**Background**

Makers of gearbox housings, press frames and ship engines machine single parts of up to 15 t to hundredths of a millimetre. They then have no way to check them without moving them to a test house. They need a large gantry coordinate measuring machine in their own measuring hall, with the part lying still while a probe travels over it.

**Goals**

- Measuring volume 5,000 x 4,000 x 3,000 mm (length, width, height).
- Workpieces up to 15 t, loaded by crane onto a surface within 10 mm of the hall floor's level.
- Every axis travels at 200 mm/s.
- Styluses up to 1 kg; at least four can be exchanged without an operator.
- Length error no more than 6 + L/300 micrometres (L in mm), tested to ISO 10360-2.
- 12 machines a year, at a manufacturing cost of about 600,000 euros each, without building work.

**Constraints**

- Floor space 8 m wide and 9 m long. The control cabinet may stand apart.
- Nothing higher than 8.5 m above the floor, because crane loads pass above that.
- The hall crane lifts 16 t, and its hook rises to 12 m.
- The hall is kept at 20 °C within 0.5 K.
- Compressed air at 6 bar and 400 V three-phase power are available.
- Customers' fixtures use 22 mm T-slots to DIN 650 at 500 mm pitch.
- If power or air fails, every axis stops and the probe must not sink onto the work.
- People enter the measuring space from the front and the rear. Guards must stop the machine before anyone reaches a moving part, at distances to ISO 13855.

## Design

**Where the ways go**

The work lies still, so everything above it moves. A gantry can be a portal on legs with its ways at floor level, or a crossbeam on raised ways. Legs would be over 3 m tall and pushed at their feet, with the crossbeam's mass at the top, so every start would rock the probe. With raised ways, the drive screws run only 190 mm above the crossbeam's centre. Concrete is also cheaper than moving structure. I take two walls, 2,900 mm high, 750 thick and 5,400 apart, poured in one with the slab. They span 6,900 of the 8,000 mm allowed, which leaves no room for a cabinet beside them, so it stands apart.

The floor is ten cast-iron sections on a 2,000 x 1,100 grid, 200 deep. One section of 4 x 5.5 m would weigh about 11 t and need a planer of that size. Ten from one pattern make 120 castings a year, which pays for the pattern. Each stands on three levelling screws, is held by four M16 anchors and is grouted. The T-slots are milled.

**Micrometres in a half-kelvin hall**

The horizontal ways are granite. For the crossbeam I weigh an aluminium box of the same depth. With 0.1 K between top and bottom over 6 m, aluminium bows 23e-6 x 0.1 x 6,000² / (8 x 520) = 0.020 mm, and granite about 0.006. Granite wins despite its weight. Each guide beam is 7,200 x 520 x 820, or 8.7 t, so the crane lifts it whole.

The crossbeam is 350 x 520 in section. Half its length is 2,000 of travel, 495 of carriage cover, 15 to the buffer, 10 of clearance and 100 of end collar: 2,620, so 5,240 in all. Carriage and ram weigh about 4.2 kN and bend it by 4.2 kN x 6³ / (48 x 60 GPa x 0.0041 m⁴) = 0.08 mm. That repeats, so it is mapped by laser and corrected.

Bridge, carriage and ram float on 35 graphite-faced air pads with a 0.01 mm gap. Rolling guides would copy each rail's waviness into the reading. Eight 200 mm pads carry the bridge, estimated at 3.3 t. With the carriage at one end, a front pad bears about 5.6 kN if the pads share evenly, a mean of 1.9 bar under its graphite, which suits a 6 bar supply.

Only the left beam guides sideways, so the span may grow. The carriage's front and back plates stand 430 apart, and aluminium outgrows granite there by about 0.006 mm per kelvin. One pad of each opposed pair on bridge and carriage therefore sits on disc springs. The ram's twelve pads are solid, for stiffness. Their frame outgrows the ram by about 0.003 mm per kelvin, which this hall allows and a looser one would not.

The end carriages and the carriage's box are milled 6061-T6 plates, screwed and dowelled. Castings would need many patterns for 12 sets a year, and the cost aim rules that out. Dowel holes are reamed through both plates at once. The price is that plates belong together as sets, and a spare must be reamed to its mate. Where dowels enter granite, they sit in bushes that float in epoxy until the joint is aligned.

**Screws too long to carry themselves**

A single X drive on the left would push 3.7 t off-centre: at 0.4 m/s², 1.5 kN x 3 m / 0.88 m = 5.1 kN on guide pads sprung to 2 kN. So each side has its own ball screw, 63 mm in diameter with 40 lead.

Over 7.2 m such a screw sags about 50 mm and whirls between 150 and 230 rpm, depending on its end bearings. It must turn at 300. Two steadies, 3,700 apart on a tie bar, travel along it at half the nut's speed, drawn by a cord, so the nut always stays between them. Even a simply supported 3.7 m length whirls only at about 550 rpm. The Y screw, 40 mm with 50 lead, gets the same. Each nut hangs in a gimbal that floats 3 mm, so a bent screw cannot push the carriage sideways.

Each X screw's inertia counts as 2.2 t, so 0.4 m/s² asks for (3.7 + 4.4) x 0.4 = 3.2 kN, and somewhat more with pulleys and rotors. A 3.2 N m servo motor through a 160:24 belt gives 2.9 kN a side at 87 per cent, 5.8 kN together. Coupled directly, each motor would need 21 N m for the same thrust. Y asks for about 0.24 kN and has 0.57.

**A three-metre ram under an 8.5 m ceiling**

Fully lowered, the ram hangs 3.16 m below its lower pads. As a 160 mm square ceramic tube with 10 mm walls, it bends about 0.02 mm at 0.4 m/s², with the probe head and its collar at the tip; aluminium would bend four times as much. The whole ram with its head is estimated at 110 kg.

A balance cylinder above the ram would add 3 m to a machine 7.5 m high, so it goes inside the ram. A 63 bore round a 20 rod has 2,803 mm², and 3.9 bar lifts 1.09 kN. The Z motor gives 1.3 kN, so it could hold the ram alone. A spring-applied brake of 2 kN grips the rod when air or power fails, and all motors have brakes too. The rod hangs on a spring between soft rings, so it does not push the ram aside.

**Lines, covers and building it**

Cables and hoses run from wall panels through one chain beside the left beam, a second behind the crossbeam and a loop in the tower. Guard circuits have their own leads to the safety controller and touch no sensor board. Motors, scales, screws, bearings and chains are bought. Covers are 2 mm aluminium sheet, laser-cut, bent and welded, because moulds would not pay at this volume. Pad studs are turned steel.

The floor is laid first, then the guide beams. The carriage is built round the crossbeam, and the bridge is lowered on and given its drives. Ram, counterbalance and tower follow; the tower lattice passes over the raised ram, with its top at 10.8 m, under the 12 m hook. Then come covers, cable ways and the stylus rack. End caps draw off past the X motors, a hatch opens the carriage's electronics, and read heads change from outside.

**Check against the brief**

- Volume: missed at the left edge. The travel is 5,000 x 4,000 x 3,000, but the stylus rack's forks reach 120 mm into it at the left edge, over about 1 m, and the probe must pass round them. The reference sphere's stand, 610 x 540 mm with its feet and 1 m high with its sphere, also takes up room in it until it is unbolted. The 55 mm stylus stops 18 mm above the floor plate; longer styluses take their extra length from the height. Before release, the rack must be made to draw back by more than 250 mm between changes, clear of the probe collar too, even when the carriage runs on to its buffer. Its slide, drive and end stops have to be worked out, and an interlock with the carriage; the model has a fixed rack. How closely the forks return to their place is to be tested.
- Workpiece of 15 t: not shown yet. Between the ribs, the T-slots leave 12 mm of the floor's 50 mm deck, and what a workpiece's foot may bear there has to be worked out before release. The floor's settling is to be tested.
- Floor level: met, 5 mm above the hall floor. T-slots: met, 22 mm to DIN 650 at 500 mm pitch.
- Speed: met by the drives, at motor speeds of 2,000, 720 and 900 rpm, where 3,000 is rated. The Z screw has no steadies, but turns at 300 rpm and whirls only at about 460.
- Styluses: five forks, one left empty for the stylus in use, so four wait: met, provided that the forks return closely enough once the rack moves. The 1 kg limit is to be tested with the bought head.
- Length error: to be tested after mapping.
- Space: met, about 7.3 x 8.1 m of 8 x 9, and 7.5 m high of 8.5. Crane: met, heaviest machine piece 8.7 t of 16.
- Temperature, air and power: designed for the stated supplies; pad gaps are to be tested across the hall's range.
- Power or air failure: the rod brake's 2 kN exceeds the ram's 1.1 kN, and X and Y rely on their motors' brakes; stopping distances are to be tested.
- Guard distance: about 1,330 mm at the front and 1,230 at the rear, where I estimate that about 950 is needed with curtains that resolve 40 mm or finer; to be tested against the measured stopping time. With front posts on the walls, the probe collar would come within 136 mm of the light curtain, and someone could reach the moving probe. They therefore stand 1.2 m farther out, on steel fences screwed to the walls' ends. Front and rear posts guard up to 1.8 m. Over posts of 1.2 m, about 1,000 mm for an arm and 400 for an assumed 0.25 s of stopping at a walker's 1.6 m/s would make 1,400, more than either end has. Over 1.8 m the arm takes about 550, which makes 950. Coarser curtains would need 850 + 400 = 1,250, more than the rear has, so their order must state the resolution, which it does not yet.
- Cost: not costed; a costing against the 600,000 euros is due before release. Flat plates, one floor pattern, sheet covers and bought drives serve it.

Two more weak spots remain. The probe's 10 mm of overtravel protects it at probing speed, not in a crash at 200 mm/s, from which X takes about 25 mm to stop and Y 12. It still needs a breakaway joint with more travel than that, or a controller that slows the axes near the work. The Z buffers have little to spare either way: about 10 mm upward before the rod brake meets the tower's head, and 8 downward before the 55 mm stylus meets the floor plate. How far they give at full speed must be worked out, and stiffer ones chosen if that is more.

design.py (build123d, millimetres) builds the pieces and their assembly, and ends with product, the parts list, where each made piece names the folder of its shop programs. Its other words: bodies: what moves as one, the first standing still; joins: how the copies of a body hold; joints: a tree, each at 0 in the pose drawn; flexible: thin and springy; couples: gears, screws, belts and cables; cables: drawn only; order: each copy with the way it comes from, and how far; show: about six seconds of the product at work; slings: cloth or cord fast to two bodies; carries: the load of its use; yearly: how many are made in a year; spec: the ratings, loads, sizes and flows of such a product; drives: what moves each axis; tools: tool points with their payload; tolerances: datums, sizes and fits that matter, by piece. Part 1 of 6:

FILE: design.py
"""Two granite guide beams lie on the walls of a concrete foundation. A granite crossbeam floats on them (X, along y)
a carriage floats on the crossbeam (Y, along x), and a ceramic ram slides in the carriage (Z). All ways run on air
pads. Each is driven by a servo motor, a toothed belt and a ball screw whose nut hangs in a gimbal.
The lying screws rest in steadies that travel at half the nut's speed."""
import math
from contextlib import contextmanager
from dataclasses import dataclass, replace

from build123d import *


UP, DOWN, LEFT, RIGHT, FRONT, BACK = (0, 0, 1), (0, 0, -1), (-1, 0, 0), (1, 0, 0), (0, -1, 0), (0, 1, 0)
SIDES = (-1, 1)
CUT = Mode.SUBTRACT
HERE = Location()

X_TRAVEL, Y_TRAVEL, Z_TRAVEL = 5000, 4000, 3000
BRIDGE_Y, CARRIAGE_X = 5600, -1530
OVERRUN = {"X": 30, "Y": 15, "Z": 10}  # from the end of a travel to its buffer; tripping and stopping from full speed take 25, 12 and 6
SPEED = 200

# Foundation and floor plate
BAY, WALL_T, WALL_L, WALL_H = 5400, 750, 6600, 2900
FLOOR, APRON = 350, 150  # the hall's floor is level with the slab, of whose 1200 only the top is drawn
WALL_TOP = FLOOR + WALL_H
PLATE_H, PLATE_TOP = 200, FLOOR + 5
PLATE_W, PLATE_L, PLATE_ROWS, PLATE_JOINT = 2000, 1100, 5, 1  # the field is laid from ten plates that fit the machine's table
PLATE_DECK, PLATE_RIB, PLATE_CELLS, PLATE_DRAFT = 50, 18, (5, 3), 1.5
SLOT_PITCH, SLOT_W, SLOT_FOOT_W, SLOT_FOOT_H, SLOT_DEPTH = 500, 22, 38, 16, 38  # T-slot DIN 650, size 22
VENT_D, VENT_Y = 6.6, 360  # in the slots' floors; they let the air out when the grout rises
PIT_GAP, NUT_GAP, EDGING_W = 20, 50, 80  # a T-nut DIN 508, 35 long, goes down the gap at either end of a slot
GROUT_T, LEVELLER_D, LEVELLER_PITCH, LEVELLER_L, LEVELLER_FOOT_D, LEVELLER_FOOT_T, ANCHOR_SUNK = 40, 24, 3, 230, 80, 10, 20
FIELD_L = PLATE_ROWS * PLATE_L
WEDGE_L, WEDGE_W, WEDGE_H = 150, 200, 40
GRATE_X, GRATE_Y, GRATE_W, GRATE_L, GRATE_T = -2510, 5750, 280, 700, 5

# Guide beams
SPAN, BEAM_W, BEAM_H, BEAM_L, BEAM_OVERHANG = 6000, 520, 820, 7200, 650
SEAT_T, SEAT_YS = 20, (-2150, 0, 2150)
CLAMP_T, CLAMP_Y, CLAMP_TRAVEL = 8, 70, 5  # the clamp stands beside the wedge's screw, and its slots follow the levelling
BEAM_TOP = WALL_TOP + SEAT_T + WEDGE_H + BEAM_H
BEAM_Y = BEAM_L / 2 - BEAM_OVERHANG
LIFT_HOLE, BEAM_HOLE_Y, BEAM_HOLE_Z = 80, 1900, -260
LEDGE_Z, LEDGE_W, LEDGE_LIP, LEDGE_COUNT = -180, 60, 50, 3
LEDGE_PITCH = BEAM_L / LEDGE_COUNT
SKIN, SKIN_R = 2, 4  # all covers: sheet and inner bend radius
ROLL_GAP, SEAM = 0.2, 2
HOOD_L, HOOD_PEAK, HOOD_TOP, HOOD_LEAN, HOOD_R = 260, 100, 315, 12, 20
HOOD_HALF, HOOD_FOOT = BEAM_W / 2 + LEDGE_W, LEDGE_Z + LEDGE_LIP + SEAM
NOSE_L, NOSE_HALF, NOSE_BELLY, NOSE_R = 290, 228, -330, 6500
NOSE_FOOT, NOSE_BROW, NOSE_TOP = -812, 165, 250
PULLEY_NOTCH, PULLEY_NOTCH_L = 120, 96  # under the hood
X_BELLOWS = dict(half=305, foot=LEDGE_Z + 8, top=240, depth=35, pleats=96)

# Bridge; its origin is the middle of the crossbeam's top face
CROSS_L, CROSS_W, CROSS_H, CROSS_RISE = 5240, 350, 520, 210
CROSS_HOLE_X, CROSS_HOLE_Z = 1180, -200
CROSS_GROOVE_Z, CROSS_GROOVE_W, CROSS_GROOVE = -345, 8, 3
THICK = 40  # every plate that holds a screw bearing
SADDLE_L, SADDLE_T, SADDLE_GAP = 1096, 50, 50  # centred on the crossbeam, so that front and rear pads bear alike
SADDLE_IN, SADDLE_OUT, SADDLE_TOP = (CROSS_L - SPAN) / 2 + THICK, BEAM_W / 2 + 40, SADDLE_GAP + SADDLE_T
X_PAD_X, X_PAD_Y, X_SIDE_PAD_Z, X_SCALE_X = 150, 440, -68, 42
GUSSET_YS, GUSSET_T, GUSSET_L, GUSSET_H = (70, 320), 30, 240, 130
CHEEK_T, SKIRT_Z = 30, -124
DOWEL_BUSHES, BUSH_SUNK = {10: (15, 25), 25: (35, 45)}, 1  # diameter and length to DIN 179 for each dowel in granite
END_FOOT, END_STEP, END_TOP, END_RISER = -545, 38, 290, -50
END_HALF, END_FRONT, END_REAR = THICK - SADDLE_IN, -SADDLE_L / 2 - SKIN, SADDLE_L / 2 + SKIN
COLLAR_L, COLLAR_HALF, COLLAR_TOP = 100, 210, 10
Y_SCREW_Y, Y_NUT_X, Y_SCALE_Z, Y_PAD_Y, Y_STOP_Y = 70, 310, -492, -90, -95
Y_BELLOWS = dict(half=105, foot=3, top=178, depth=28, pleats=84)

# Carriage; its origin lies on the middle line of the crossbeam's top face
BOX_HALF, BOX_T, BOX_GAP, BOX_FOOT, BOX_FLOOR = 400, 25, 40, -620, -585
BOX_IN, BOX_TOP = CROSS_W / 2 + BOX_GAP, BOX_GAP + BOX_T
BOX_OUT = BOX_IN + BOX_T
RAM_W, RAM_WALL, RAM_FOOT, GUIDE_GAP, GUIDE_T = 160, 10, -740, 30, 20
GUIDE_IN = RAM_W / 2 + GUIDE_GAP
RAM_Y = -BOX_OUT - GUIDE_IN
Z_TIERS, Z_PAD_X, Z_SCREW_Y, Z_SCALE_Y = (-580, 20), 42, -160, RAM_Y + 58
Z_MID = sum(Z_TIERS) / 2
FOOT_Z, BUFFER_D, BUFFER_L, LONG_BUFFER_L, BUFFER_Z = 100, 40, 40, 60, 60
RAM_TOP = FOOT_Z + THICK + BUFFER_L + OVERRUN["Z"] + Z_TRAVEL
YOKE_T, PLUG_L, BOND_LINE = 40, 50, 0.2
HEAD_Z = RAM_TOP + YOKE_T + OVERRUN["Z"] + LONG_BUFFER_L
HEAD_TOP = HEAD_Z + THICK
TOWER_HALF, TOWER_FOOT, TOWER_WAIST, TOWER_NECK, TOWER_TOP = 260, -645, 140, 2985, 3510
TOWER_Y = -TOWER_HALF
FRAME_HALF, LATTICE_T, LATTICE_FLANGE, LATTICE_BAYS = 238, 3, 45, 8
POST_D, PILLAR_D, PILLAR_STUD, PILLAR_RELIEF, PILLAR_HOLE = 30, 16, 14, 3, 15
STANDOFF_D, STANDOFF_Y = 7.1, 185
STANDOFF_L = TOWER_HALF - SKIN - FRAME_HALF
SHIELD_HALF, SHIELD_DEEP, SHIELD_R, SHIELD_BELLY = 495, 300, 1400, 210
SHIELD_FOOT, SHIELD_EAVE, SHIELD_TOP = -550, 393, 425
HATCH_Z, HATCH_LAP, SHORT_STANDOFF_L = 235, 30, 12
PROBE_COLLAR_W, PROBE_COLLAR_H = 230, 60
PROBE_D, PROBE_IN, PROBE_OUT, STYLUS_L, LONG_STYLUS_L = 65, 210, 112, 55, 200
CHANGE_PLATE_D, CHANGE_PLATE_T, PORT_W, PORT_PLAY = 44, 6, 20, 0.2

# Counterbalance: 3.9 bar between bore and rod lifts the ram's 1.1 kN
LINER_BORE, LINER_WALL, LINER_L, GLAND_D, GLAND_SPIGOT = 63, 3, 3150, 98, 25
ROD_D, ROD_WALL, ROD_L, ROD_STUD, ROD_RELIEF = 20, 5, 3165, 18, 4
PISTON_L, HANGER_D, HANGER_L, HANGER_FLANGE, LOCK_D, LOCK_H = 40, 20, 48, 10, 72, 40
SPRING_D, SPRING_WIRE, SPRING_COILS, SPRING_FREE, SPRING_L = 33, 5.6, 3.5, 48.5, 40
DAMPER_D, DAMPER_BORE, DAMPER_T, DAMPER_GAP = 64, 40, 10, 9  # each ring is squeezed by a tenth
INLET_D, INLET_PITCH, INLET_L, HANGER_FITTING_L = 9.73, 0.907, 10, 19  # the hanger's port, G1/8 to ISO 228
ROD_TOP, HANGER_STACK = HEAD_TOP + DAMPER_GAP - HANGER_L, 2 * DAMPER_GAP + HANGER_FLANGE

# Drives; a drive's origin is on the screw's axis at the outer face of its plate, x toward the motor
LEAD = {"X": 40, "Y": 50, "Z": 40}  # X and Y turn at 300 and 240 rpm at most, and would whirl between their steadies at 760 and 790
DRIVE_END, MOTOR_SHAFT = 25, 19
CAP_T, CAP_NIP, TAIL_FLOAT = 8, 0.3, 3  # the drive's bearing stands proud of its seat by the nip; the tail's slides in its seat as the screw warms
BELT_PITCH, BELT_W, SMALL_TEETH, LARGE_TEETH, BELT_CENTRES = 5, 15, 24, 72, 175.8  # HTD 5M, 600 long
X_TEETH, X_BELT_CENTRES = 160, 245.8  # 1000 long; an X motor turns at 2000 rpm, and sees 15 times its own inertia
BELT_Z, PULLEY_W, PULLEY_HUB, CORD_DEPTH = 30, 20, 10, 0.57
MOTOR_W, MOTOR_SPIGOT, MOTOR_PCD, MOTOR_FLANGE, LARGE_MOTOR_L, SMALL_MOTOR_L = 80, 70, 90, 10, 175, 150
STOOL_T, STOOL_H, STOOL_W, BELT_TRAVEL = 6, 2 * BELT_Z, 100, 3  # the motor slides each way to tension the belt
LUG_H, LUG_T, PIN_D, PIN_L, NEEDLE_D, NEEDLE_W = 40, 25, 16, 36, 24, 16  # needle bearing NK 16/16
PIN_FIT, NEEDLE_PLAY, GLUE_PLAY, SET_SCREW_L = 0.02, 0.002, 0.03, 6
HOLDER_L, RING_L, RING_WALL, FLOAT = 50, 40, 18, 3  # the nut floats both ways across the screw, and so carries none of its weight
STOP_HALF, STOP_H, STOP_T, SWITCH_D, SWITCH_PITCH, SHIM_W = 55, 80, 30, 12, 1, 20
X_STOP_H, X_STOP_T, X_BUFFER_D, X_BUFFER_L, X_BUFFER_STUD, X_BUFFER_STUD_L = 100, 80, 50, 50, 10, 28  # the bridge's stops, under the bellows

# Steadies; their origin lies on the way under the screw, with x along it
TRACK_W, TRACK_H, TRACK_PITCH, RUNNER_W, RUNNER_H, RUNNER_L, RUNNER_HOLES = 15, 10, 480, 32, 16, 59, 25  # miniature profile rail, size 15
RUNNER_THREAD, STEADY_FOOT_SUNK = 4, 3.5  # a runner is sold tapped this deep; the screws end above the floor
TIE_W, TIE_T, STEADY_W, STEADY_T, STEADY_FOOT_L = 35, 10, 140, 16, 40
TIE_TOP = RUNNER_H + TIE_T
SHEAVE_D, SHEAVE_W, SHEAVE_INSET, CORD_POST_L, CORD_POST_TIP = 48, 7, 55, 50, 4.5
CORD_Z = TIE_TOP + SHEAVE_W / 2

# Air pads
AIR_GAP, GRAPHITE_T, PAD_RIM, RING_GROOVE_W, RING_GROOVE, FLAT_L = 0.01, 4, 1, 8, 2, 8
PORT_Z, PORT_L, AIR_WAY, FITTING_L = 12, 7, 4.2, 17
KEEPER_CORD, KEEPER_Z, KEEPER_W, KEEPER_DEPTH = 2, 1.2, 2.8, 1.75  # an O-ring in the socket snaps in behind the ball, and keeps the pad on it
PLUNGER_D, PLUNGER_PLAY, PLUNGER_COLLAR, PLUNGER_COLLAR_T, PLUNGER_L, SLEEVE_L, SLEEVE_FLATS = 12, 0.04, 18, 2, 71, 52, 17
DISC_D, DISC_BORE, DISC_T, DISC_FREE, DISC_H = 25, 12.2, 1.5, 2.05, 1.8  # DIN 2093 A 25
CLIP_D, CLIP_GROOVE, CLIP_T, CLIP_Z = 18.5, 9, 1.1, 66.5  # DIN 6799

# Services
CHAIN_W, CHAIN_H, CHAIN_R, CHAIN_LINK, CHAIN_STUB, X_CHAIN_L, Y_CHAIN_L = 90, 50, 100, 50, 350, 2800, 1900
CHAIN_TOP, TOW_X = 2 * CHAIN_R + CHAIN_H, CHAIN_STUB - 25
TROUGH_W, TROUGH_H, TROUGH_T, X_TROUGH_L = 200, 100, 5, 3300
X_TROUGH_Z, Y_TROUGH_Y, Y_TROUGH_Z, X_TOW_Y, TOW_T, TOW_R = -585, 430, 60, -170, 8, 10
SHOULDER_D, SHOULDER_L, SLIDING_HOLE = 8, 6, 10.5
BOARD_L, BOARD_W, BOARD_T, BOARD_LIFT = 100, 70, 1.6, 8
BOARD_HOLES = [(x * (BOARD_L / 2 - 5), y * (BOARD_W / 2 - 5)) for x in SIDES for y in SIDES]
PANEL_W, PANEL_H, PANEL_D, PANEL_Y, PANEL_Z = 300, 260, 110, 2200, FLOOR + 1300
SOCKET_XS, SOCKET_Y = (-110, -70, -30, 70, 115), -80
BOARD_PLATE_W, BOARD_PLATE_T, STRIP_W, STRIP_H, COMB_T = 120, 8, 24, 26, 24
TERMINALS = [(x, y) for y in (-22, 22) for x in (-30, -10, 10, 30)]
EARTH_H, EARTH_WAY = 8, 12
RISER_Z, LEAD_Z, BUS_Z, HOSE_X, COMB_YS = 50, 40, 55, -130, (480, 1450)  # where the lines run up a wall from its panel
GUARD_XS, GUARD_Z, WORK_LEAD_X = range(30, 111, 16), 22, 130  # and where the guards' leads come up to it

# Stylus rack, light curtain and the stand of the reference sphere
RACK_Y, RACK_Z, RACK_HALF, RACK_DROP, RACK_T = 3100, FLOOR + 1230, 700, 590, 12
ARM_L, ARM_ROOT, ARM_TIP, ARM_T, ARM_W, ARM_YS = 620, 235, 80, 4, 80, (-640, 560)
RAIL_W, RAIL_T, FORK_L, FORK_T, FORK_YS = 80, 20, 280, 12, (-480, -240, 0, 240, 480)
CURTAIN_X, CURTAIN_Z, CURTAIN_L, CURTAIN_W, CURTAIN_CAP, LENS_W = 2790, FLOOR + 1035, 1650, 50, 30, 24  # the beams reach 1.8 m above the floor
FENCE_X, FENCE_L, FENCE_H, FENCE_BAR, FENCE_PLATE_W, FENCE_PLATE_T = 3300, 1200, CURTAIN_L + 100, 40, 140, 8  # keeps the front curtain away from the probe
STAND_X, STAND_Y, STAND_W, STAND_H, STAND_TUBE, STAND_WALL, STAND_TOP_T = 1250, 4720, 500, 700, 40, 3, 10
STAND_FOOT_W, STAND_FOOT_T, SPHERE_H, SPHERE_D = 100, 10, 300, 30


# ---------------------------------------------------------------- Places and features

def at(x, y, z, way=UP, across=None):
    """A place whose z axis points along way, and whose x axis points along across."""
    return Location(Plane((x, y, z), x_dir=across or (BACK if way[0] else RIGHT), z_dir=way))


def spot(place, x=0, y=0, z=0):
    return (place * Pos(x, y, z)).position


def heading(place, way=UP):
    return spot(place, *way) - spot(place)


def numbers(vector):
    return [round(v, 4) for v in vector]


def circle_of(d, z, way=UP):
    """Four places on the diagonals of a bolt circle."""
    return [at(x * d / math.sqrt(8), y * d / math.sqrt(8), z, way) for x in SIDES for y in SIDES]


def block(x0, x1, y0, y1, z0, z1, mode=Mode.ADD, places=(HERE,)):
    with Locations(*[p * Pos((x0 + x1) / 2, (y0 + y1) / 2, (z0 + z1) / 2) for p in places]):
        Box(abs(x1 - x0), abs(y1 - y0), abs(z1 - z0), mode=mode)


def peg(d, z0, z1, places=(HERE,), mode=Mode.ADD):
    with Locations(*[p * Pos(0, 0, (z0 + z1) / 2) for p in places]):
        Cylinder(d / 2, abs(z1 - z0), mode=mode)


def bore(d, z0, z1, places=(HERE,)):
    peg(d, z0, z1, places, CUT)


def drilled(d, depth, places):
    """A blind hole that ends in the drill's point."""
    bore(d, 0.5, -depth, places)
    with Locations(*[p * Pos(0, 0, -depth - 0.15 * d) for p in places]):
        Cone(0, d / 2, 0.3 * d, mode=CUT)


def lead_in(d, place, size=0.8):
    """The chamfer at the mouth of a bore."""
    with Locations(place):
        Cone(d / 2 - size, d / 2 + 3 * size, 4 * size, mode=CUT)


def outline(corners, plane=Plane.XY):
    """A sketch through corners (u, v) or, if rounded, (u, v, radius)."""
    with BuildSketch(plane) as sketch:
        with BuildLine():
            Polyline(*[c[:2] for c in corners], close=True)
        make_face()
        for u, v, radius in (c for c in corners if len(c) == 3):
            fillet(sketch.vertices().sort_by_distance((u, v, 0))[0], radius)
    return sketch.sketch


def prism(corners, start, end, along="z", mode=Mode.ADD):
    """An outline extruded along an axis; its corners are (x, y), (y, z) or (x, z)."""
    plane, way = {"z": (Plane.XY.offset(start), UP), "x": (Plane.YZ.offset(start), RIGHT), "y": (Plane.XZ.offset(-start), BACK)}[along]
    extrude(outline(corners, plane), amount=end - start, dir=way, mode=mode)


def turned(corners):
    """A profile of (radius, z) revolved about z."""
    revolve(outline(corners, Plane.XZ), Axis.Z)


def oblong(u0, u1, v0, v1, radius=None):
    return [(u, v, radius) if radius else (u, v) for u, v in ((u0, v0), (u1, v0), (u1, v1), (u0, v1))]


def mirrored(half):
    """A whole outline from its right half."""
    return half + [(-c[0], *c[1:]) for c in half[::-1] if c[0]]


def folded(line, t=SKIN, radius=SKIN_R):
    """The section of a bent sheet: one face follows the line, and the metal lies to its left."""
    ways = [(Vector(b) - Vector(a)).normalized() for a, b in zip(line, line[1:])]
    near, far = [], []
    for point, a, b in zip(line, [ways[0], *ways], [*ways, ways[-1]]):
        inner = Vector(point) + Vector(UP).cross(a + b) * (t / (1 + a.dot(b)))
        radii = ((), ()) if a is b else ((radius + t,), (radius,))[::1 if a.cross(b).Z > 0 else -1]
        near.append((*point, *radii[0]))
        far.append((inner.X, inner.Y, *radii[1]))
    return near + far[::-1]


PITCH = {3: 0.5, 4: 0.7, 5: 0.8, 6: 1, 8: 1.25, 10: 1.5, 12: 1.75, 16: 2}
CLEARANCE = {3: 3.4, 4: 4.5, 5: 5.5, 6: 6.6, 8: 9, 10: 11, 12: 13.5, 16: 17.5}
HEAD = {3: 5.5, 4: 7, 5: 8.5, 6: 10, 8: 13, 10: 16, 12: 18, 16: 24}
WASHER = {3: (7, 3.2, 0.5), 8: (16, 8.4, 1.6), 16: (30, 17, 3)}


def thread(d, z0, z1, place=HERE, pitch=None, male=False):
    return {"male": male, "d": d, "pitch": pitch or PITCH[d], "from": numbers(spot(place, z=z0)), "to": numbers(spot(place, z=z1))}


@dataclass
class Screws:
    """A pattern of screws. Each place lies under a head; grip is the thickness that they clamp."""
    d: int
    length: int
    grip: float
    places: list
    kind: str = "Cap screw"
    washer: bool = False
    nut: bool = False

    def on(self, *frames):
        return replace(self, places=[f * p for f in frames for p in self.places])

    def holes(self, sunk=0, play=0):
        bore(CLEARANCE[self.d] + play, 0.5, -self.grip - 0.5, self.places)
        if sunk:
            bore((WASHER[self.d][0] if self.washer else HEAD[self.d]) + 2, 0, sunk, self.places)

    def slots(self, travel):
        for place in self.places:
            with BuildSketch(Plane(place)) as slot:
                SlotCenterToCenter(2 * travel, CLEARANCE[self.d])
            extrude(slot.sketch, amount=self.grip, dir=heading(place, DOWN), mode=CUT)

    def tapped(self, depth=None):
        bore(self.d, 0.5 - self.grip, -(self.grip + depth if depth else self.length + math.ceil(4 * PITCH[self.d])), self.places)

    def threads(self):
        return [thread(self.d, -self.grip, -self.length - 2 * PITCH[self.d], p) for p in self.places]


class Dowels(Screws):
    """Pins across a joint that lies grip below each place, set with retaining compound. Their holes are reamed H7,
    between two plates through both at once. In granite each has a bush, which floats in epoxy until the plate is aligned."""

    @property
    def depth(self):
        return self.length / 2 + 3

    def holes(self, play=0):
        drilled(self.d + play, self.grip + self.depth, self.places)

    def bush_holes(self):
        d, length = DOWEL_BUSHES[self.d]
        bore(d + 2 * BOND_LINE, 0, -self.grip - BUSH_SUNK - length, self.places)


def cover_screws(places):
    return Screws(5, 12, SKIN, places, "Button screw")


@dataclass
class Stud:
    """A ball-ended adjusting stud; its origin is the ball's centre."""
    name: str
    d: int
    pitch: float
    ball: int
    length: int
    flats: int
    nut_af: int
    nut_h: int

    @property
    def neck(self):
        return self.ball / 2 + 2

    @property
    def waist(self):
        return self.ball - 1


@dataclass
class Pad:
    """A round air pad; its origin lies on the way, its port points along x, and seat is the height of the ball."""
    d: int
    t: int
    seat: int
    stud: Stud

    @property
    def ring(self):
        return round(0.28 * self.d)

    @property
    def socket(self):
        return self.stud.ball + 1

    @property
    def apex(self):
        """The point of the drill that opens the ball's seat."""
        return self.seat - self.socket / 2 / math.tan(math.radians(59))

    @property
    def port(self):
        return at(self.d / 2 - 1, 0, PORT_Z, RIGHT)


@dataclass
class Bearing:
    """A double-row axial angular contact bearing, with the screw's shoulder, the lip of its seat, its cap, its lock nut and the width of the tail's bearing."""
    name: str
    bore: int
    d: int
    w: int
    shoulder: int
    lip: int
    pcd: int
    nut_d: int
    nut_h: int
    tail_w: int

    @property
    def cap_d(self):
        return self.pcd + 16

    @property
    def depth(self):
        return self.w - CAP_NIP

    @property
    def race(self):
        return (self.bore + self.d) / 4

    @property
    def screws(self):
        return Screws(6, 20, CAP_T + CAP_NIP, circle_of(self.pcd, CAP_T + CAP_NIP))


@dataclass
class Nut:
    """A flanged ball nut with the diameters of DIN 69051, and the width of its holder in the gimbal."""
    name: str
    screw: int
    d: int
    length: int
    flange_d: int
    flange_t: int
    pcd: int
    bolt: int
    bolt_l: int
    holder: int

    @property
    def ring(self):
        return self.holder / 2 + FLOAT + RING_WALL

    @property
    def screws(self):
        return Screws(self.bolt, self.bolt_l, self.flange_t, circle_of(self.pcd, HOLDER_L / 2 + self.flange_t))

    @property
    def lugs(self):
        return [at(s * (self.ring + FLOAT), 0, 0, (s, 0, 0), (0, 0, -s)) for s in SIDES]


@dataclass
class Steady:
    """Two of them, span apart on a tie bar, carry a lying screw at height above the way. Each has a ball bearing round a sliding bush."""
    name: str
    height: int
    bore: int
    d: int
    w: int
    half: int
    bush_l: int
    span: int
    track_l: int

    @property
    def ends(self):
        return [OUTWARD[s] * Pos(self.span / 2, 0, 0) for s in SIDES]

    @property
    def axis(self):
        return at(0, 0, self.height, RIGHT)

    @property
    def track_screws(self):
        """Of the screws at 40 pitch only a few are drawn"""
        count = self.track_l // (2 * TRACK_PITCH)
        return Screws(3, 16, 5.5, [at(k * TRACK_PITCH, 0, 5.5) for k in range(-count, count + 1)])


STEADIES = {"X": Steady("Large", SADDLE_TOP + LUG_H, 70, 90, 10, 55, 60, 3700, 6300), "Y": Steady("Small", BOX_TOP + LUG_H, 50, 65, 7, 40, 50, 2890, 4980)}
LARGE_STUD, SMALL_STUD = Stud("Large stud", 20, 1.5, 16, 90, 14, 30, 10), Stud("Small stud", 12, 1, 10, 52, 8, 18, 6)
LONG_STUD = replace(LARGE_STUD, name="Long stud", length=120)
LIFT_PAD, TOP_PAD, GUIDE_PAD, RAM_PAD = Pad(200, 40, 34, LARGE_STUD), Pad(160, 34, 28, LARGE_STUD), Pad(125, 30, 24, LARGE_STUD), Pad(70, 22, 17, SMALL_STUD)
LARGE_BEARING, SMALL_BEARING = Bearing("Large", 50, 90, 34, 60, 80, 108, 70, 14, 23), Bearing("Small", 30, 62, 28, 38, 54, 80, 45, 12, 20)
LARGE_NUT, SMALL_NUT = Nut("Large", 63, 95, 130, 135, 20, 115, 12, 50, 128), Nut("Small", 40, 63, 90, 93, 16, 78, 8, 30, 96)

# Where the units stand
PLATES = [Pos(s * PLATE_W / 2, (row + 0.5) * PLATE_L, PLATE_TOP) for s in SIDES for row in range(PLATE_ROWS)]
BEAM = {s: Pos(s * SPAN / 2, BEAM_Y, BEAM_TOP) for s in SIDES}
OUTWARD = {s: Rot(0, 0, 90 - 90 * s) for s in SIDES}
BEAM_ENDS = [OUTWARD[s] * Pos(0, -BEAM_L / 2, 0) for s in (1, -1)]
SEATS = {s: [Pos(0, y, WALL_TOP - BEAM_TOP) * OUTWARD[s] for y in SEAT_YS] for s in SIDES}
LEDGES = [OUTWARD[s] * Pos(BEAM_W / 2, (k - 1) * LEDGE_PITCH, LEDGE_Z) for s in SIDES for k in range(LEDGE_COUNT)]
BRIDGE = Pos(0, BRIDGE_Y, BEAM_TOP + CROSS_RISE)
SADDLES = {s: Pos(s * SPAN / 2, 0, -CROSS_RISE) * OUTWARD[s] for s in SIDES}
CARRIAGE = BRIDGE * Pos(CARRIAGE_X, 0, 0)
TOWER = Pos(0, TOWER_Y, 0)
YOKE, RAM_END, HANGER_SEAT = (Pos(0, RAM_Y, z) for z in (RAM_TOP, RAM_FOOT, HEAD_TOP))
RACK = Pos(-BAY / 2, RACK_Y, RACK_Z)
STAND = Pos(STAND_X, STAND_Y, PLATE_TOP + STAND_FOOT_T)
FENCES = [at(s * FENCE_X, 0, CURTAIN_Z, FRONT) for s in SIDES]
CURTAINS = {(s, y): at(s * x, end, CURTAIN_Z, (0, y, 0), (-s, 0, 0)) for y, x, end in ((-1, FENCE_X, -FENCE_L), (1, CURTAIN_X, WALL_L)) for s in SIDES}
PANELS = {s: at(s * (BAY / 2 + WALL_T), PANEL_Y, PANEL_Z, (s, 0, 0), (0, s, 0)) for s in SIDES}
AIR_UNIT, AIR_TANK = PANELS[-1] * Pos(-700, -300, 0), PANELS[-1] * Pos(-400, 0, 0)
STOP_BUTTONS = {s: PANELS[s] * Pos(-s * 1700, 0, 0) for s in SIDES}
REAR_BUTTONS, PENDANT = {s: at(s * 2900, WALL_L, PANEL_Z, BACK, LEFT) for s in SIDES}, at(-3150, WALL_L, PANEL_Z, BACK, LEFT)
WORK_SENSORS = {s: at(s * (PLATE_W - 150), FIELD_L - 60, PLATE_TOP, UP, BACK) for s in SIDES}  # where they wait for a workpiece
COMBS = [panel * Pos(0, y, 0) for panel in PANELS.values() for y in COMB_YS]

X_DRIVE = at(0, -THICK, SADDLE_TOP + LUG_H, FRONT, DOWN)
Y_DRIVES = {s: at(s * (CROSS_L / 2 + THICK), Y_SCREW_Y, BOX_TOP + LUG_H, (s, 0, 0), BACK) for s in SIDES}
Z_DRIVE, Z_TAIL = at(0, Z_SCREW_Y, HEAD_TOP), at(0, Z_SCREW_Y, FOOT_Z, DOWN)
MOTOR_ON_STOOL, MOTOR_HUNG = at(BELT_CENTRES, 0, STOOL_H, DOWN), at(BELT_CENTRES, 0, 0, UP, LEFT)
X_STOOL = Pos(X_BELT_CENTRES - BELT_CENTRES, 0, 0)
X_GIMBAL = at(0, 0, SADDLE_TOP + LUG_H, FRONT)
Y_GIMBAL = at(Y_NUT_X, Y_SCREW_Y, BOX_TOP + LUG_H, RIGHT)
Z_GIMBAL = Pos(0, Z_SCREW_Y - RAM_Y, YOKE_T / 2)
X_TRACK, Y_TRACK = at(0, BRIDGE_Y - X_TRAVEL / 2 - BEAM_Y, 0, UP, BACK), Pos(0, Y_SCREW_Y, 0)  # at the middle of the travel
ON_TRACK = {"X": Pos(X_TRAVEL / 4, 0, 0), "Y": Pos(CARRIAGE_X / 2, 0, 0)}
WAY_POST, SADDLE_POSTS, CARRIAGE_POST = at(0, SHEAVE_D / 2, CORD_Z), {s: at(s * SHEAVE_D / 2, 150, CORD_Z, DOWN, BACK) for s in SIDES}, Y_TRACK * at(0, -SHEAVE_D / 2, CORD_Z, DOWN)

X_LIFT_PADS = [at(x * X_PAD_X, y * X_PAD_Y, 0, UP, (0, -y, 0)) for y in SIDES for x in SIDES]
X_SIDE_PADS = {x: [at(x * BEAM_W / 2, y * X_PAD_Y, X_SIDE_PAD_Z, (x, 0, 0), (0, -y, 0)) for y in SIDES] for x in SIDES}
Y_TOP_PADS = [at(x * 315, Y_PAD_Y, 0, UP, (-x, 0, 0)) for x in SIDES]  # each bears 2.9 kN at rest and 4.4 at peak thrust, and works up to 5.5
Y_UNDER_PADS = [at(0, Y_PAD_Y, -CROSS_H, DOWN, BACK)]
Y_SIDE_PADS = {y: [at(s * x, y * CROSS_W / 2, z, (0, y, 0), (-s, 0, 0)) for s in SIDES for x, z in ((320, -75), (190, -415))] for y in SIDES}
Z_FACE_PADS = {y: [at(x * Z_PAD_X, RAM_Y + y * RAM_W / 2, z, (0, y, 0), way) for x in SIDES for z, way in zip(Z_TIERS, (UP, DOWN))] for y in SIDES}
Z_SIDE_PADS = {x: [at(x * RAM_W / 2, RAM_Y, z, (x, 0, 0), way) for z, way in zip(Z_TIERS, (UP, DOWN))] for x in SIDES}

X_HEAD, Y_HEAD, Z_HEAD = at(X_SCALE_X, -160, 0, UP, FRONT), at(175, -CROSS_W / 2, Y_SCALE_Z, FRONT, LEFT), at(RAM_W / 2, Z_SCALE_Y, -400, RIGHT, UP)
READ_HEAD_H = GUIDE_GAP
X_SENSORS, Y_SENSOR, Z_SENSOR = {s: at(-s * 38, 0, 0, UP, FRONT) for s in SIDES}, at(0, 125, 0, UP, LEFT), at(-RAM_W / 2, 0, -60, LEFT, UP)
HANGER_PORT = HANGER_SEAT * Pos(0, 0, DAMPER_GAP + HANGER_FLANGE)
X_MANIFOLD, BRIDGE_MANIFOLD = at(190, X_TOW_Y, SADDLE_GAP, DOWN), at(200, -40, SADDLE_TOP)
Y_MANIFOLDS = {y: at(0, y * BOX_IN, -230, (0, -y, 0), UP) for y in SIDES}
Z_MANIFOLDS = {y: at(0, RAM_Y + y * GUIDE_IN, Z_MID, (0, -y, 0), UP) for y in SIDES}
CARRIAGE_MANIFOLD, BALANCE_VALVE, BRAKE_VALVE = at(-150, 150, BOX_TOP, UP, BACK), at(-150, -350, HEAD_TOP), at(-232, 168, BOX_TOP, UP, LEFT)
BRIDGE_BOARD, CARRIAGE_BOARD, PANEL_BOARD = at(200, -300, SADDLE_TOP), at(150, 160, BOX_TOP), at(70, 50, BOARD_PLATE_T)
GUARD_STRIP, CABLE_ENTRIES = PANEL_BOARD * Pos(0, -75, 0), [Pos(0, y * (PANEL_H - COMB_T) / 2, 0) for y in SIDES]
PANEL_EARTH, DRIVE_EARTH, TROUGH_EARTH = at(0, 20, PANEL_D - SKIN, DOWN), at(100, -THICK, 45, FRONT, UP), at(1560, 30, TROUGH_T, UP, BACK)
BRIDGE_EARTH, CARRIAGE_EARTH = at(190, -190, SADDLE_TOP), at(228, 150, BOX_TOP)
X_STOPS = [Pos(X_PAD_X, BRIDGE_Y - BEAM_Y + y, 0) * OUTWARD[s] for s, y in ((-1, END_FRONT - X_TRAVEL - OVERRUN["X"]), (1, END_REAR + OVERRUN["X"]))]
Y_STOPS = [at(s * (Y_TRAVEL / 2 + BOX_HALF + OVERRUN["Y"]), Y_STOP_Y, 0, UP, (0, -s, 0)) for s in SIDES]
STOP_BUFFER, STOP_SWITCH = at(-18, BUFFER_L, BUFFER_Z, FRONT), at(18, BUFFER_L, BUFFER_Z, FRONT)
X_STOP_BUFFER, X_STOP_SWITCH = (at(x, X_BUFFER_L, SADDLE_GAP + SADDLE_T / 2, FRONT) for x in (0, 42))  # level with the saddle
Z_BUFFERS, Z_SWITCHES = ([at(x, -205, FOOT_Z + THICK), at(x, -205, HEAD_Z, DOWN)] for x in (92, -84))
X_TROUGH = at(-BEAM_W / 2 - TROUGH_W / 2, 1750, X_TROUGH_Z, UP, FRONT)
X_CHAIN = at(-BEAM_W / 2 - 140, BRIDGE_Y - X_TOW_Y + TOW_X - BEAM_Y, X_TROUGH_Z + TROUGH_T, UP, FRONT)
Y_TROUGH = Pos(0, Y_TROUGH_Y, Y_TROUGH_Z)
Y_CHAIN = Pos(-TOW_X, Y_TROUGH_Y + 45, Y_TROUGH_Z + TROUGH_T)
TROUGH_ENDS = {s: Y_TROUGH * OUTWARD[s] * Pos(CROSS_L / 2, 0, 0) for s in SIDES}
COLLARS = {s: OUTWARD[s] * Pos(CROSS_L / 2, 0, 0) for s in SIDES}
BELLOWS_PLATES = [Pos(0, Y_SCREW_Y, 0) * OUTWARD[s] * Pos(BOX_HALF, 0, 0) for s in SIDES]

SHORT_PILLAR, LONG_PILLAR = SHIELD_DEEP - SKIN - BOX_OUT, TOWER_HALF - SKIN - GUIDE_IN - GUIDE_T
WING_HOLES = [(300, -230), (370, 15)]
WING_PILLARS = {y: [at(s * x, y * BOX_OUT, z, (0, y, 0)) for s in SIDES for x, z in WING_HOLES] for y in SIDES}
BACK_PILLARS = [at(x * 100, BOX_OUT, z, BACK) for x in SIDES for z in (-480, 0)]
PAN_PILLARS = [at(x * 140, y * 140, BOX_FLOOR, DOWN) for x in SIDES for y in SIDES]
SIDE_PILLARS = {x: [at(x * (GUIDE_IN + GUIDE_T), RAM_Y - 50, z, (x, 0, 0)) for z in (-480, -60)] for x in SIDES}
TOWER_STUD_ZS, CAP_STUD_Z = (520, 1700, 2900), 3070
BEACON = at(-TOWER_HALF, -140, 2120, LEFT)
CABLE_WAY_X, CABLE_WAY_YS = 180, (-130, -440)

# Screw patterns, each in the frame of its unit. All screws of the drives and of what moves are set with thread locker.
PLATE_ANCHORS = Screws(16, 260, PLATE_H + GROUT_T - ANCHOR_SUNK, [at(x * 920, y * 470, -ANCHOR_SUNK) for x in SIDES for y in SIDES])
LEVELLERS = [at(x, y, -PLATE_H - GROUT_T) for x, y in ((-660, -400), (660, -400), (0, 400))]
SEAT_SCREWS = Screws(16, 60, SEAT_T, [at(0, y * 80, SEAT_T) for y in SIDES])
CLAMP_FOOT_SCREW = Screws(16, 30, CLAMP_T, [at(BEAM_W / 2 + 75, CLAMP_Y, SEAT_T + CLAMP_T)], washer=True)
CLAMP_BEAM_SCREW = Screws(16, 40, CLAMP_T, [at(BEAM_W / 2 + CLAMP_T, CLAMP_Y, 130, RIGHT, UP)], washer=True)
LEDGE_SCREWS = cover_screws([at(SKIN, y, -25, RIGHT) for y in (-1000, 0, 1000)])
DRIVE_PLATE_SCREWS = Screws(12, 65, THICK, [at(s * x, -THICK, z, FRONT) for s in SIDES for x, z in ((42, -40), (90, -175))])
DRIVE_PLATE_DOWELS = Dowels(10, 40, THICK, [at(x * 100, -THICK, -35, FRONT) for x in SIDES])
END_CAP_SCREWS = cover_screws([at(x * (BEAM_W / 2 - 17), -SKIN, z, FRONT) for x in SIDES for z in (-160, -780)])
STOOL_SCREWS = Screws(8, 20, STOOL_T, [at(BELT_CENTRES + x * 28, y * 108, STOOL_T) for x in SIDES for y in SIDES], washer=True)
MOTOR_PLATE_SCREWS = Screws(8, 20, STOOL_T, [at(BELT_CENTRES + x * 28, y * 85, STOOL_T) for x in SIDES for y in SIDES], washer=True)
MOTOR_SCREWS = Screws(6, 16, MOTOR_FLANGE, circle_of(MOTOR_PCD, -MOTOR_FLANGE, DOWN))
LUG_SCREWS = Screws(8, 30, 16, [at(x * 34, 16 - LUG_H, LUG_T / 2, BACK) for x in SIDES])
RUNNER_SCREWS, STEADY_FOOT_SCREWS = (Screws(3, length, grip, [at(x * RUNNER_HOLES / 2, y * RUNNER_HOLES / 2, RUNNER_H + grip) for x in SIDES for y in SIDES], washer=washer)
                                     for length, grip, washer in ((14, TIE_T, True), (20, 2 * TIE_T - STEADY_FOOT_SUNK, False)))
STEADY_SCREWS = Screws(6, 20, TIE_T, [at(0, y * (STEADY_W / 2 - 8), TIE_TOP + 2 * TIE_T) for y in SIDES])
SHEAVE_SCREW = Screws(4, 16, SHEAVE_W, [at(-SHEAVE_INSET, 0, TIE_TOP + SHEAVE_W)])
STOP_SCREWS = Screws(10, 100, STOP_H, [at(x * 42, BUFFER_L + STOP_T / 2, STOP_H) for x in SIDES])
X_STOP_SCREWS = Screws(10, 120, X_STOP_H, [at(x * 24, X_BUFFER_L + STOP_T / 2, X_STOP_H) for x in SIDES])
CROSSBEAM_SCREWS = {s: Screws(16, 80, THICK, [at(s * (CROSS_L / 2 + THICK), y, z, (s, 0, 0)) for y in (-125, 0, 125) for z in (-460, -55)]) for s in SIDES}
CROSSBEAM_DOWELS = {s: Dowels(25, 80, THICK, [at(s * (CROSS_L / 2 + THICK), y * 110, -330, (s, 0, 0)) for y in SIDES]) for s in SIDES}  # each bears up to 9 kN
SADDLE_SCREWS = Screws(16, 60, 23, [at(SADDLE_IN - 23, s * y, SADDLE_GAP + SADDLE_T / 2, LEFT) for s in SIDES for y in (130, 260, 480)])
SADDLE_DOWELS = Dowels(10, 40, THICK, [at(SADDLE_IN - THICK, y * 390, SADDLE_GAP + SADDLE_T / 2, LEFT) for y in SIDES])
GUSSET_BACK_SCREWS = Screws(12, 50, 27, [at(SADDLE_IN - 27, 0, SADDLE_TOP + z, LEFT) for z in (55, 100)])
GUSSET_FOOT_SCREWS = Screws(12, 70, SADDLE_T, [at(SADDLE_IN + x, 0, SADDLE_GAP, DOWN) for x in (110, 220)])
GUSSET_DOWEL = Dowels(10, 40, SADDLE_T, [at(SADDLE_IN + 165, 0, SADDLE_GAP, DOWN)])
GUSSETS = [Pos(0, s * y, 0) for s in SIDES for y in GUSSET_YS]
CHEEK_SCREWS = Screws(12, 50, CHEEK_T, [at(SADDLE_OUT + CHEEK_T, s * y, SADDLE_GAP + 18, RIGHT) for s in SIDES for y in (370, 440, 510)])
CHEEK_DOWELS = Dowels(10, 40, CHEEK_T, [at(SADDLE_OUT + CHEEK_T, y * 300, SADDLE_GAP + 18, RIGHT) for y in SIDES])
X_TOW_SCREWS = Screws(8, 20, TOW_T, [at(SADDLE_OUT + CHEEK_T + TOW_T, X_TOW_Y, z, RIGHT) for z in (-90, 0)])
TRUNK_X, TRUNK_YS, CLEAT_L, CLEAT_Z = 358, (-80, -60, -40, -20, 0), 42, -108
CLEAT_SCREWS = Screws(4, 30, 20, [at(SADDLE_OUT + CHEEK_T + 20, y, CLEAT_Z, RIGHT) for y in (TRUNK_YS[0] - 14, TRUNK_YS[-1] + 14)])
Y_TOW_SCREWS = Screws(8, 20, TOW_T, [at(x * 20, 160, BOX_TOP + TOW_T) for x in SIDES])
CHAIN_TOW_SCREWS = Screws(6, 20, TOW_T, [at(TOW_X, y * (CHAIN_W / 2 - 6), CHAIN_TOP + TOW_T) for y in SIDES])
CHAIN_END_SCREWS = Screws(6, 65, CHAIN_H + TROUGH_T, [at(-25, y * (CHAIN_W / 2 - 6), CHAIN_H) for y in SIDES], nut=True)
X_TROUGH_SCREWS = Screws(8, 20, TROUGH_T, [at(x, TROUGH_W / 2 - TROUGH_T, 70, FRONT) for x in (-1400, 0, 1400)], washer=True)
TROUGH_WALL_SCREWS = Screws(8, 20, TOW_T, [at(-TOW_T, y * 60, -50, LEFT) for y in SIDES])
TROUGH_FLOOR_SCREWS = Screws(6, 12, TROUGH_T, [at(-50, y * 75, TROUGH_T) for y in SIDES])
END_COVER_SCREWS = cover_screws([at(x * 230, y * (SADDLE_L / 2 + SKIN), SADDLE_GAP + SADDLE_T / 2, (0, y, 0)) for x in SIDES for y in SIDES])
COLLAR_SCREWS = cover_screws([at(THICK / 2, y * 140, END_FOOT - SKIN, DOWN) for y in SIDES])
BOX_TOP_SCREWS = {y: Screws(10, 45, BOX_T, [at(s * x, y * BOX_OUT, BOX_GAP + BOX_T / 2, (0, y, 0)) for s in SIDES for x in (160, 270, 380)]) for y in SIDES}
BOX_TOP_DOWELS = {y: Dowels(10, 40, BOX_T, [at(x * 325, y * BOX_OUT, BOX_GAP + BOX_T / 2, (0, y, 0)) for x in SIDES]) for y in SIDES}
BOX_FLOOR_SCREWS = {y: Screws(10, 45, BOX_T, [at(s * 185, y * BOX_OUT, BOX_FLOOR + BOX_T / 2, (0, y, 0)) for s in SIDES]) for y in SIDES}
GUIDE_SCREW_ZS, GUIDE_DOWEL_ZS = (-530, -320, -150, 10), (-590, 55)
GUIDE_REAR_SCREWS = {x: Screws(8, 40, BOX_T, [at(x * (GUIDE_IN + GUIDE_T / 2), -BOX_IN, z, BACK) for z in GUIDE_SCREW_ZS]) for x in SIDES}
GUIDE_FRONT_SCREWS = {x: Screws(8, 40, GUIDE_T, [at(x * (GUIDE_IN + GUIDE_T / 2), RAM_Y - GUIDE_IN - GUIDE_T, z, FRONT) for z in GUIDE_SCREW_ZS]) for x in SIDES}
GUIDE_REAR_DOWELS = {x: Dowels(10, 40, BOX_T, [at(x * (GUIDE_IN + GUIDE_T / 2), -BOX_IN, z, BACK) for z in GUIDE_DOWEL_ZS]) for x in SIDES}
GUIDE_FRONT_DOWELS = {x: Dowels(10, 40, GUIDE_T, [at(x * (GUIDE_IN + GUIDE_T / 2), RAM_Y - GUIDE_IN - GUIDE_T, z, FRONT) for z in GUIDE_DOWEL_ZS]) for x in SIDES}
FOOT_DOWELS = Dowels(10, 40, THICK, [at(x * (GUIDE_IN + GUIDE_T / 2), RAM_Y + 40, FOOT_Z + THICK) for x in SIDES])
POSTS = [at(x * 205, -60, BOX_TOP) for x in SIDES]
FOOT_SCREWS = Screws(8, 55, THICK, [at(s * x, y, FOOT_Z + THICK) for s in SIDES for x, y in ((GUIDE_IN + GUIDE_T / 2, RAM_Y - 80), (205, -BOX_IN - BOX_T / 2))])
POST_SCREWS = Screws(8, 90, FOOT_Z + THICK - BOX_TOP, [p * Pos(0, 0, FOOT_Z + THICK - BOX_TOP) for p in POSTS])
LATTICE_SCREWS = {z: Screws(8, 20, LATTICE_T, [at(FRAME_HALF + LATTICE_T, y, z + THICK / 2, RIGHT) for y in (-160, -5, 160)]) for z in (FOOT_Z, HEAD_Z)}
BELLOWS_PLATE_SCREWS = cover_screws([at(SKIN, y * 58, BOX_GAP + BOX_T / 2, RIGHT) for y in SIDES])
PLUG_SCREWS = Screws(8, 55, YOKE_T, [at(x * 50, y * 50, YOKE_T) for x in SIDES for y in SIDES])
PLUG_DOWELS = Dowels(10, 40, 21, [at(x * RAM_W / 2, y * 25, -30, (x, 0, 0)) for x in SIDES for y in SIDES])  # through the ceramic: they alone would carry the ram
GLAND_SCREWS = Screws(6, 20, 10, [Rot(0, 0, 25) * p for p in circle_of(GLAND_D - 14, YOKE_T + 10)])
LOCK_SCREWS = Screws(4, 45, LOCK_H - 5, [at(0, y * 24, YOKE_T + 5 + LOCK_H) for y in SIDES])
HANGER_SCREWS = Screws(6, 50, HANGER_STACK + CAP_T, circle_of(SMALL_BEARING.pcd, HANGER_STACK + CAP_T))
PROBE_SCREWS = Screws(4, 20, 12, circle_of(84, -PROBE_COLLAR_H - 12, DOWN))
MANIFOLD_SCREWS = Screws(4, 25, 18, [at(s * 30, s * 7, 18) for s in SIDES])
HEAD_SCREWS = {axis: Screws(4, outside - READ_HEAD_H + 5, outside - READ_HEAD_H, [at(x * 15, 0, outside) for x in SIDES])  # from outside, so that a head is changed in place
               for axis, outside in (("X", SADDLE_TOP), ("Y", BOX_TOP), ("Z", GUIDE_GAP + GUIDE_T))}
SENSOR_SCREW = Screws(4, 16, 8, [at(-8, 0, 8)])
VALVE_SCREWS = Screws(4, 20, 12, [at(0, s * 32, 12) for s in SIDES])
BOARD_SCREWS = Screws(3, 16, BOARD_LIFT + BOARD_T, [at(x, y, BOARD_LIFT + BOARD_T) for x, y in BOARD_HOLES])
BOARD_PLATE_SCREWS = Screws(6, 20, BOARD_PLATE_T, [at(0, y, 0) for y in (-105, 45)])
STRIP_SCREWS = Screws(4, 16, 10, [at(x * 52, 0, 10) for x in SIDES])
PANEL_SCREWS = Screws(6, 16, SKIN, [at(x * (PANEL_W / 2 + 22), y * 100, SKIN) for x in SIDES for y in SIDES])

RACK_SCREWS = Screws(12, 50, RACK_T, [at(RACK_T, y, z, RIGHT) for y, z in ((30 - RACK_HALF, 5), (RACK_HALF - 30, 5), (0, 50 - RACK_DROP))])
RAIL_SCREWS = Screws(6, 35, RAIL_T + ARM_T, [at(ARM_L - RAIL_W / 2 + x * 22, ARM_W / 2 + 5, RAIL_T) for x in SIDES], nut=True)
FORK_SCREWS = Screws(6, 25, FORK_T, [at(x * 22, 0, FORK_T) for x in SIDES])
FORKS = [Pos(ARM_L - RAIL_W / 2, y, RAIL_T) for y in FORK_YS]
STAND_SCREW = Screws(16, 40, STAND_FOOT_T, [at(0, STAND_W / 2 + 34, 0)])
CURTAIN_SCREWS = Screws(6, 20, 6, [at(0, y * (CURTAIN_L / 2 + 15), 6) for y in SIDES])
FENCE_SCREWS = Screws(8, 40, FENCE_PLATE_T, [at(x * 50, y, FENCE_PLATE_T) for x in SIDES for y in (-800, 0, 800)])
FENCE_POST_SCREWS = CURTAIN_SCREWS.on(Pos(0, 0, FENCE_L))
WALL_UNIT_SCREWS = Screws(6, 20, 6, [at(x * 48, 0, 6) for x in SIDES])
TANK_SCREWS = Screws(8, 20, 6, [at(x * 120, 0, 6) for x in SIDES])
COMB_SCREWS, ENTRY_SCREWS = (Screws(6, 20, 8, [at(x, 0, 8) for x in xs]) for xs in ((-PANEL_W / 2, PANEL_W / 2), (-130, -50, 120)))
HATCH_FOOT_SCREWS, HATCH_HEAD_SCREWS = (cover_screws([at(x * 237, y, z, BACK) for x in SIDES]) for y, z in ((SHIELD_DEEP + SKIN, HATCH_Z), (SKIN, SHIELD_TOP + 18)))


def earth_screw(sheet=0):
    return Screws(6, 20, EARTH_H + sheet, [at(0, 0, EARTH_H)], nut=sheet > 0)


def post_thread(place, face=0):
    """Of a cord post that stands in a face at that height above the way."""
    return Screws(8, CORD_POST_L, abs(face - CORD_Z) + CORD_POST_TIP, [place * Pos(0, 0, CORD_POST_TIP)])


def tower_screws(zs):
    """On one half of the tower's covers, whose web lies toward the front."""
    return cover_screws([at(x * TOWER_HALF, -STANDOFF_Y, z, (x, 0, 0)) for x in SIDES for z in zs])


def pillar_screws(pillars, length=SHORT_PILLAR):
    return cover_screws([p * Pos(0, 0, length + SKIN) for p in pillars])


def pillar_holes(pillars, t=BOX_T):
    bore(8, 0, -t, pillars)


def stud_holes(pad, places):
    bore(pad.stud.d, 0, 130, places)


def bearing_seat(bearing, drive):
    bore(bearing.d, 0, -bearing.depth, [drive])  # H7
    bore(bearing.lip, 0, -THICK, [drive])
    lead_in(bearing.d, drive)
    bearing.screws.on(drive).tapped()


# ---------------------------------------------------------------- Foundation and floor

PIT_FLOOR = PLATE_TOP - PLATE_H - GROUT_T
SLOT_XS = [(k - 1.5) * SLOT_PITCH for k in range(PLATE_W // SLOT_PITCH)]
FOUNDATION_ANCHORS = [PLATE_ANCHORS.on(*PLATES), *(SEAT_SCREWS.on(*SEATS[s]).on(BEAM[s]) for s in SIDES), RACK_SCREWS.on(RACK), CURTAIN_SCREWS.on(*[CURTAINS[s, 1] for s in SIDES]), FENCE_SCREWS.on(*FENCES),
                      *(screws.on(*PANELS.values()) for screws in (PANEL_SCREWS, BOARD_PLATE_SCREWS.on(PANEL_BOARD), ENTRY_SCREWS.on(*CABLE_ENTRIES))),
                      WALL_UNIT_SCREWS.on(AIR_UNIT, PENDANT, *STOP_BUTTONS.values(), *REAR_BUTTONS.values()), TANK_SCREWS.on(AIR_TANK), COMB_SCREWS.on(*COMBS)]


def make_foundation():
    """Slab and walls are one pour of reinforced concrete. Nothing is cast in: each anchor sleeve is spotted through the piece that it holds, drilled and bonded."""
    with BuildPart() as foundation:
        block(-BAY / 2 - WALL_T, BAY / 2 + WALL_T, -APRON, WALL_L + APRON, 0, FLOOR)
        for s in SIDES:
            block(s * BAY / 2, s * (BAY / 2 + WALL_T), 0, WALL_L, FLOOR, WALL_TOP)
        chamfer(foundation.edges().group_by(Axis.Z)[-1], 12)
        block(-PLATE_W - PIT_GAP, PLATE_W + PIT_GAP, -NUT_GAP, FIELD_L + NUT_GAP, PIT_FLOOR, FLOOR, CUT)
        for rim, depth in ((1, GRATE_T), (-20, 150)):  # the floor duct and the rebate of its grate
            block(-GRATE_W / 2 - rim, GRATE_W / 2 + rim, -GRATE_L / 2 - rim, GRATE_L / 2 + rim, -depth, 0, CUT, [Pos(GRATE_X, GRATE_Y, FLOOR)])
        for anchors in FOUNDATION_ANCHORS:
            anchors.tapped()
    return foundation.part


def floor_casting(stock=0):
    """The ribbed casting, with stock on its deck."""
    slope = math.tan(math.radians(PLATE_DRAFT))
    cell = [(size - PLATE_JOINT - 2 * PLATE_H * slope - PLATE_RIB) / n for size, n in zip((PLATE_W, PLATE_L), PLATE_CELLS)]
    with BuildPart() as casting:
        with BuildSketch(Plane.XY.offset(stock)):
            RectangleRounded(PLATE_W - PLATE_JOINT + 2 * stock * slope, PLATE_L - PLATE_JOINT + 2 * stock * slope, 10 + stock * slope)
        extrude(amount=-PLATE_H - stock, taper=PLATE_DRAFT)
        with BuildSketch(Plane.XY.offset(-PLATE_H)):
            with GridLocations(*cell, *PLATE_CELLS):
                RectangleRounded(cell[0] - PLATE_RIB, cell[1] - PLATE_RIB, 14)
        extrude(amount=PLATE_H - PLATE_DECK, taper=PLATE_DRAFT, mode=CUT)
        fillet(casting.edges().filter_by_position(Axis.Z, -PLATE_DECK - 0.5, -PLATE_DECK + 0.5), 4)
    return casting.part


def make_floor_plate():
    with BuildPart() as plate:
        add(floor_casting())
        slots = [Pos(x, 0, 0) for x in SLOT_XS]
        block(-SLOT_W / 2, SLOT_W / 2, -PLATE_L, PLATE_L, -SLOT_DEPTH, 1, CUT, slots)
        block(-SLOT_FOOT_W / 2, SLOT_FOOT_W / 2, -PLATE_L, PLATE_L, -SLOT_DEPTH, SLOT_FOOT_H - SLOT_DEPTH, CUT, slots)
        bore(VENT_D, -SLOT_DEPTH, -PLATE_DECK, [slot * Pos(0, y * VENT_Y, 0) for slot in slots for y in SIDES])
        bore(LEVELLER_D, 0, PLATE_H + GROUT_T, LEVELLERS)
        PLATE_ANCHORS.holes(sunk=ANCHOR_SUNK)
    return plate.part


def make_levelling_screw():
    with BuildPart() as screw:
        peg(LEVELLER_FOOT_D, 0, LEVELLER_FOOT_T)
        peg(LEVELLER_D, LEVELLER_FOOT_T, LEVELLER_L)
        hex_socket(12, LEVELLER_L - 15, LEVELLER_L)
    return screw.part


def make_grout_bed():
    """Beds every rib as it was cast, and fills the gap round the field up to the slots' floors"""
    levellers = [plate * place for plate in PLATES for place in LEVELLERS]
    with BuildPart() as grout:
        block(-PLATE_W - PIT_GAP, PLATE_W + PIT_GAP, -NUT_GAP, FIELD_L + NUT_GAP, PIT_FLOOR, PLATE_TOP - SLOT_DEPTH)
        with BuildSketch(Plane.XY.offset(PLATE_TOP)), Locations((0, FIELD_L / 2)):
            RectangleRounded(2 * PLATE_W - PLATE_JOINT, FIELD_L - PLATE_JOINT, 10)
        extrude(amount=-PLATE_H, taper=PLATE_DRAFT, mode=CUT)
        bore(LEVELLER_FOOT_D, 0, LEVELLER_FOOT_T, levellers)
        bore(LEVELLER_D, 0, GROUT_T, levellers)
        bore(PLATE_ANCHORS.d, 0, -PLATE_ANCHORS.grip, PLATE_ANCHORS.on(*PLATES).places)
    return grout.part


def flat_bar(length, width, t):
    with BuildPart() as bar:
        block(-length / 2, length / 2, -width / 2, width / 2, 0, t)
    return bar.part


def make_long_edging():
    return flat_bar(FIELD_L + 2 * (NUT_GAP + EDGING_W), EDGING_W, PLATE_TOP - FLOOR)


def make_short_edging():
    return flat_bar(2 * (PLATE_W + PIT_GAP) - SEAM, EDGING_W, PLATE_TOP - FLOOR)


def make_floor_grate():
    with BuildPart() as grate:
        with BuildSketch():
            RectangleRounded(GRATE_W, GRATE_L, 5)
            with GridLocations(0, 50, 1, 13):
                SlotOverall(GRATE_W - 70, 16, mode=CUT)
        extrude(amount=GRATE_T)
    return grate.part


def make_levelling_wedge():
    with BuildPart() as wedge:
        prism(oblong(-WEDGE_L / 2, WEDGE_L / 2, -WEDGE_W / 2, WEDGE_W / 2, 8), 0, WEDGE_H)
        prism([(WEDGE_L / 2, 10), (WEDGE_L / 2, 30), (WEDGE_L / 2 - 15, 29), (WEDGE_L / 2 - 15, 11)], -WEDGE_W, WEDGE_W, "y", CUT)
        peg(16, 0, WEDGE_L / 2, [at(0, 0, WEDGE_H / 2, RIGHT)])  # its setting screw
    return wedge.part


def make_seat_plate():
    with BuildPart() as seat:
        prism(oblong(-BEAM_W / 2 - 10, BEAM_W / 2 + 115, -120, 120, 10), 0, SEAT_T)
        SEAT_SCREWS.holes()
        CLAMP_FOOT_SCREW.tapped()
    return seat.part


def make_beam_clamp():
    with BuildPart() as clamp:
        prism(folded([(BEAM_W / 2, 165), (BEAM_W / 2, SEAT_T), (BEAM_W / 2 + 110, SEAT_T)], CLAMP_T, 10), CLAMP_Y - 40, CLAMP_Y + 40, "y")
        CLAMP_FOOT_SCREW.slots(CLAMP_TRAVEL)
        CLAMP_BEAM_SCREW.slots(CLAMP_TRAVEL)
    return clamp.part


# ---------------------------------------------------------------- Guide beams and their covers

BEAM_INSERTS = [CLAMP_BEAM_SCREW.on(*SEATS[-1], *SEATS[1]), LEDGE_SCREWS.on(*LEDGES), DRIVE_PLATE_SCREWS.on(*BEAM_ENDS),
                END_CAP_SCREWS.on(*BEAM_ENDS), X_STOP_SCREWS.on(*X_STOPS), X_TROUGH_SCREWS.on(X_TROUGH), SENSOR_SCREW.on(*X_SENSORS.values()),
                STEADIES["X"].track_screws.on(X_TRACK), post_thread(X_TRACK * WAY_POST)]


def make_guide_beam():
    """Granite, lapped on top and on both flanks, with bonded inserts."""
    with BuildPart() as beam:
        block(-BEAM_W / 2, BEAM_W / 2, -BEAM_L / 2, BEAM_L / 2, -BEAM_H, 0)
        chamfer(beam.edges().filter_by(Axis.Y), 4)
        bore(LIFT_HOLE, -BEAM_W, BEAM_W, [at(0, y * BEAM_HOLE_Y, BEAM_HOLE_Z, RIGHT) for y in SIDES])
        DRIVE_PLATE_DOWELS.on(*BEAM_ENDS).bush_holes()
        for inserts in BEAM_INSERTS:
            inserts.tapped()
    return beam.part
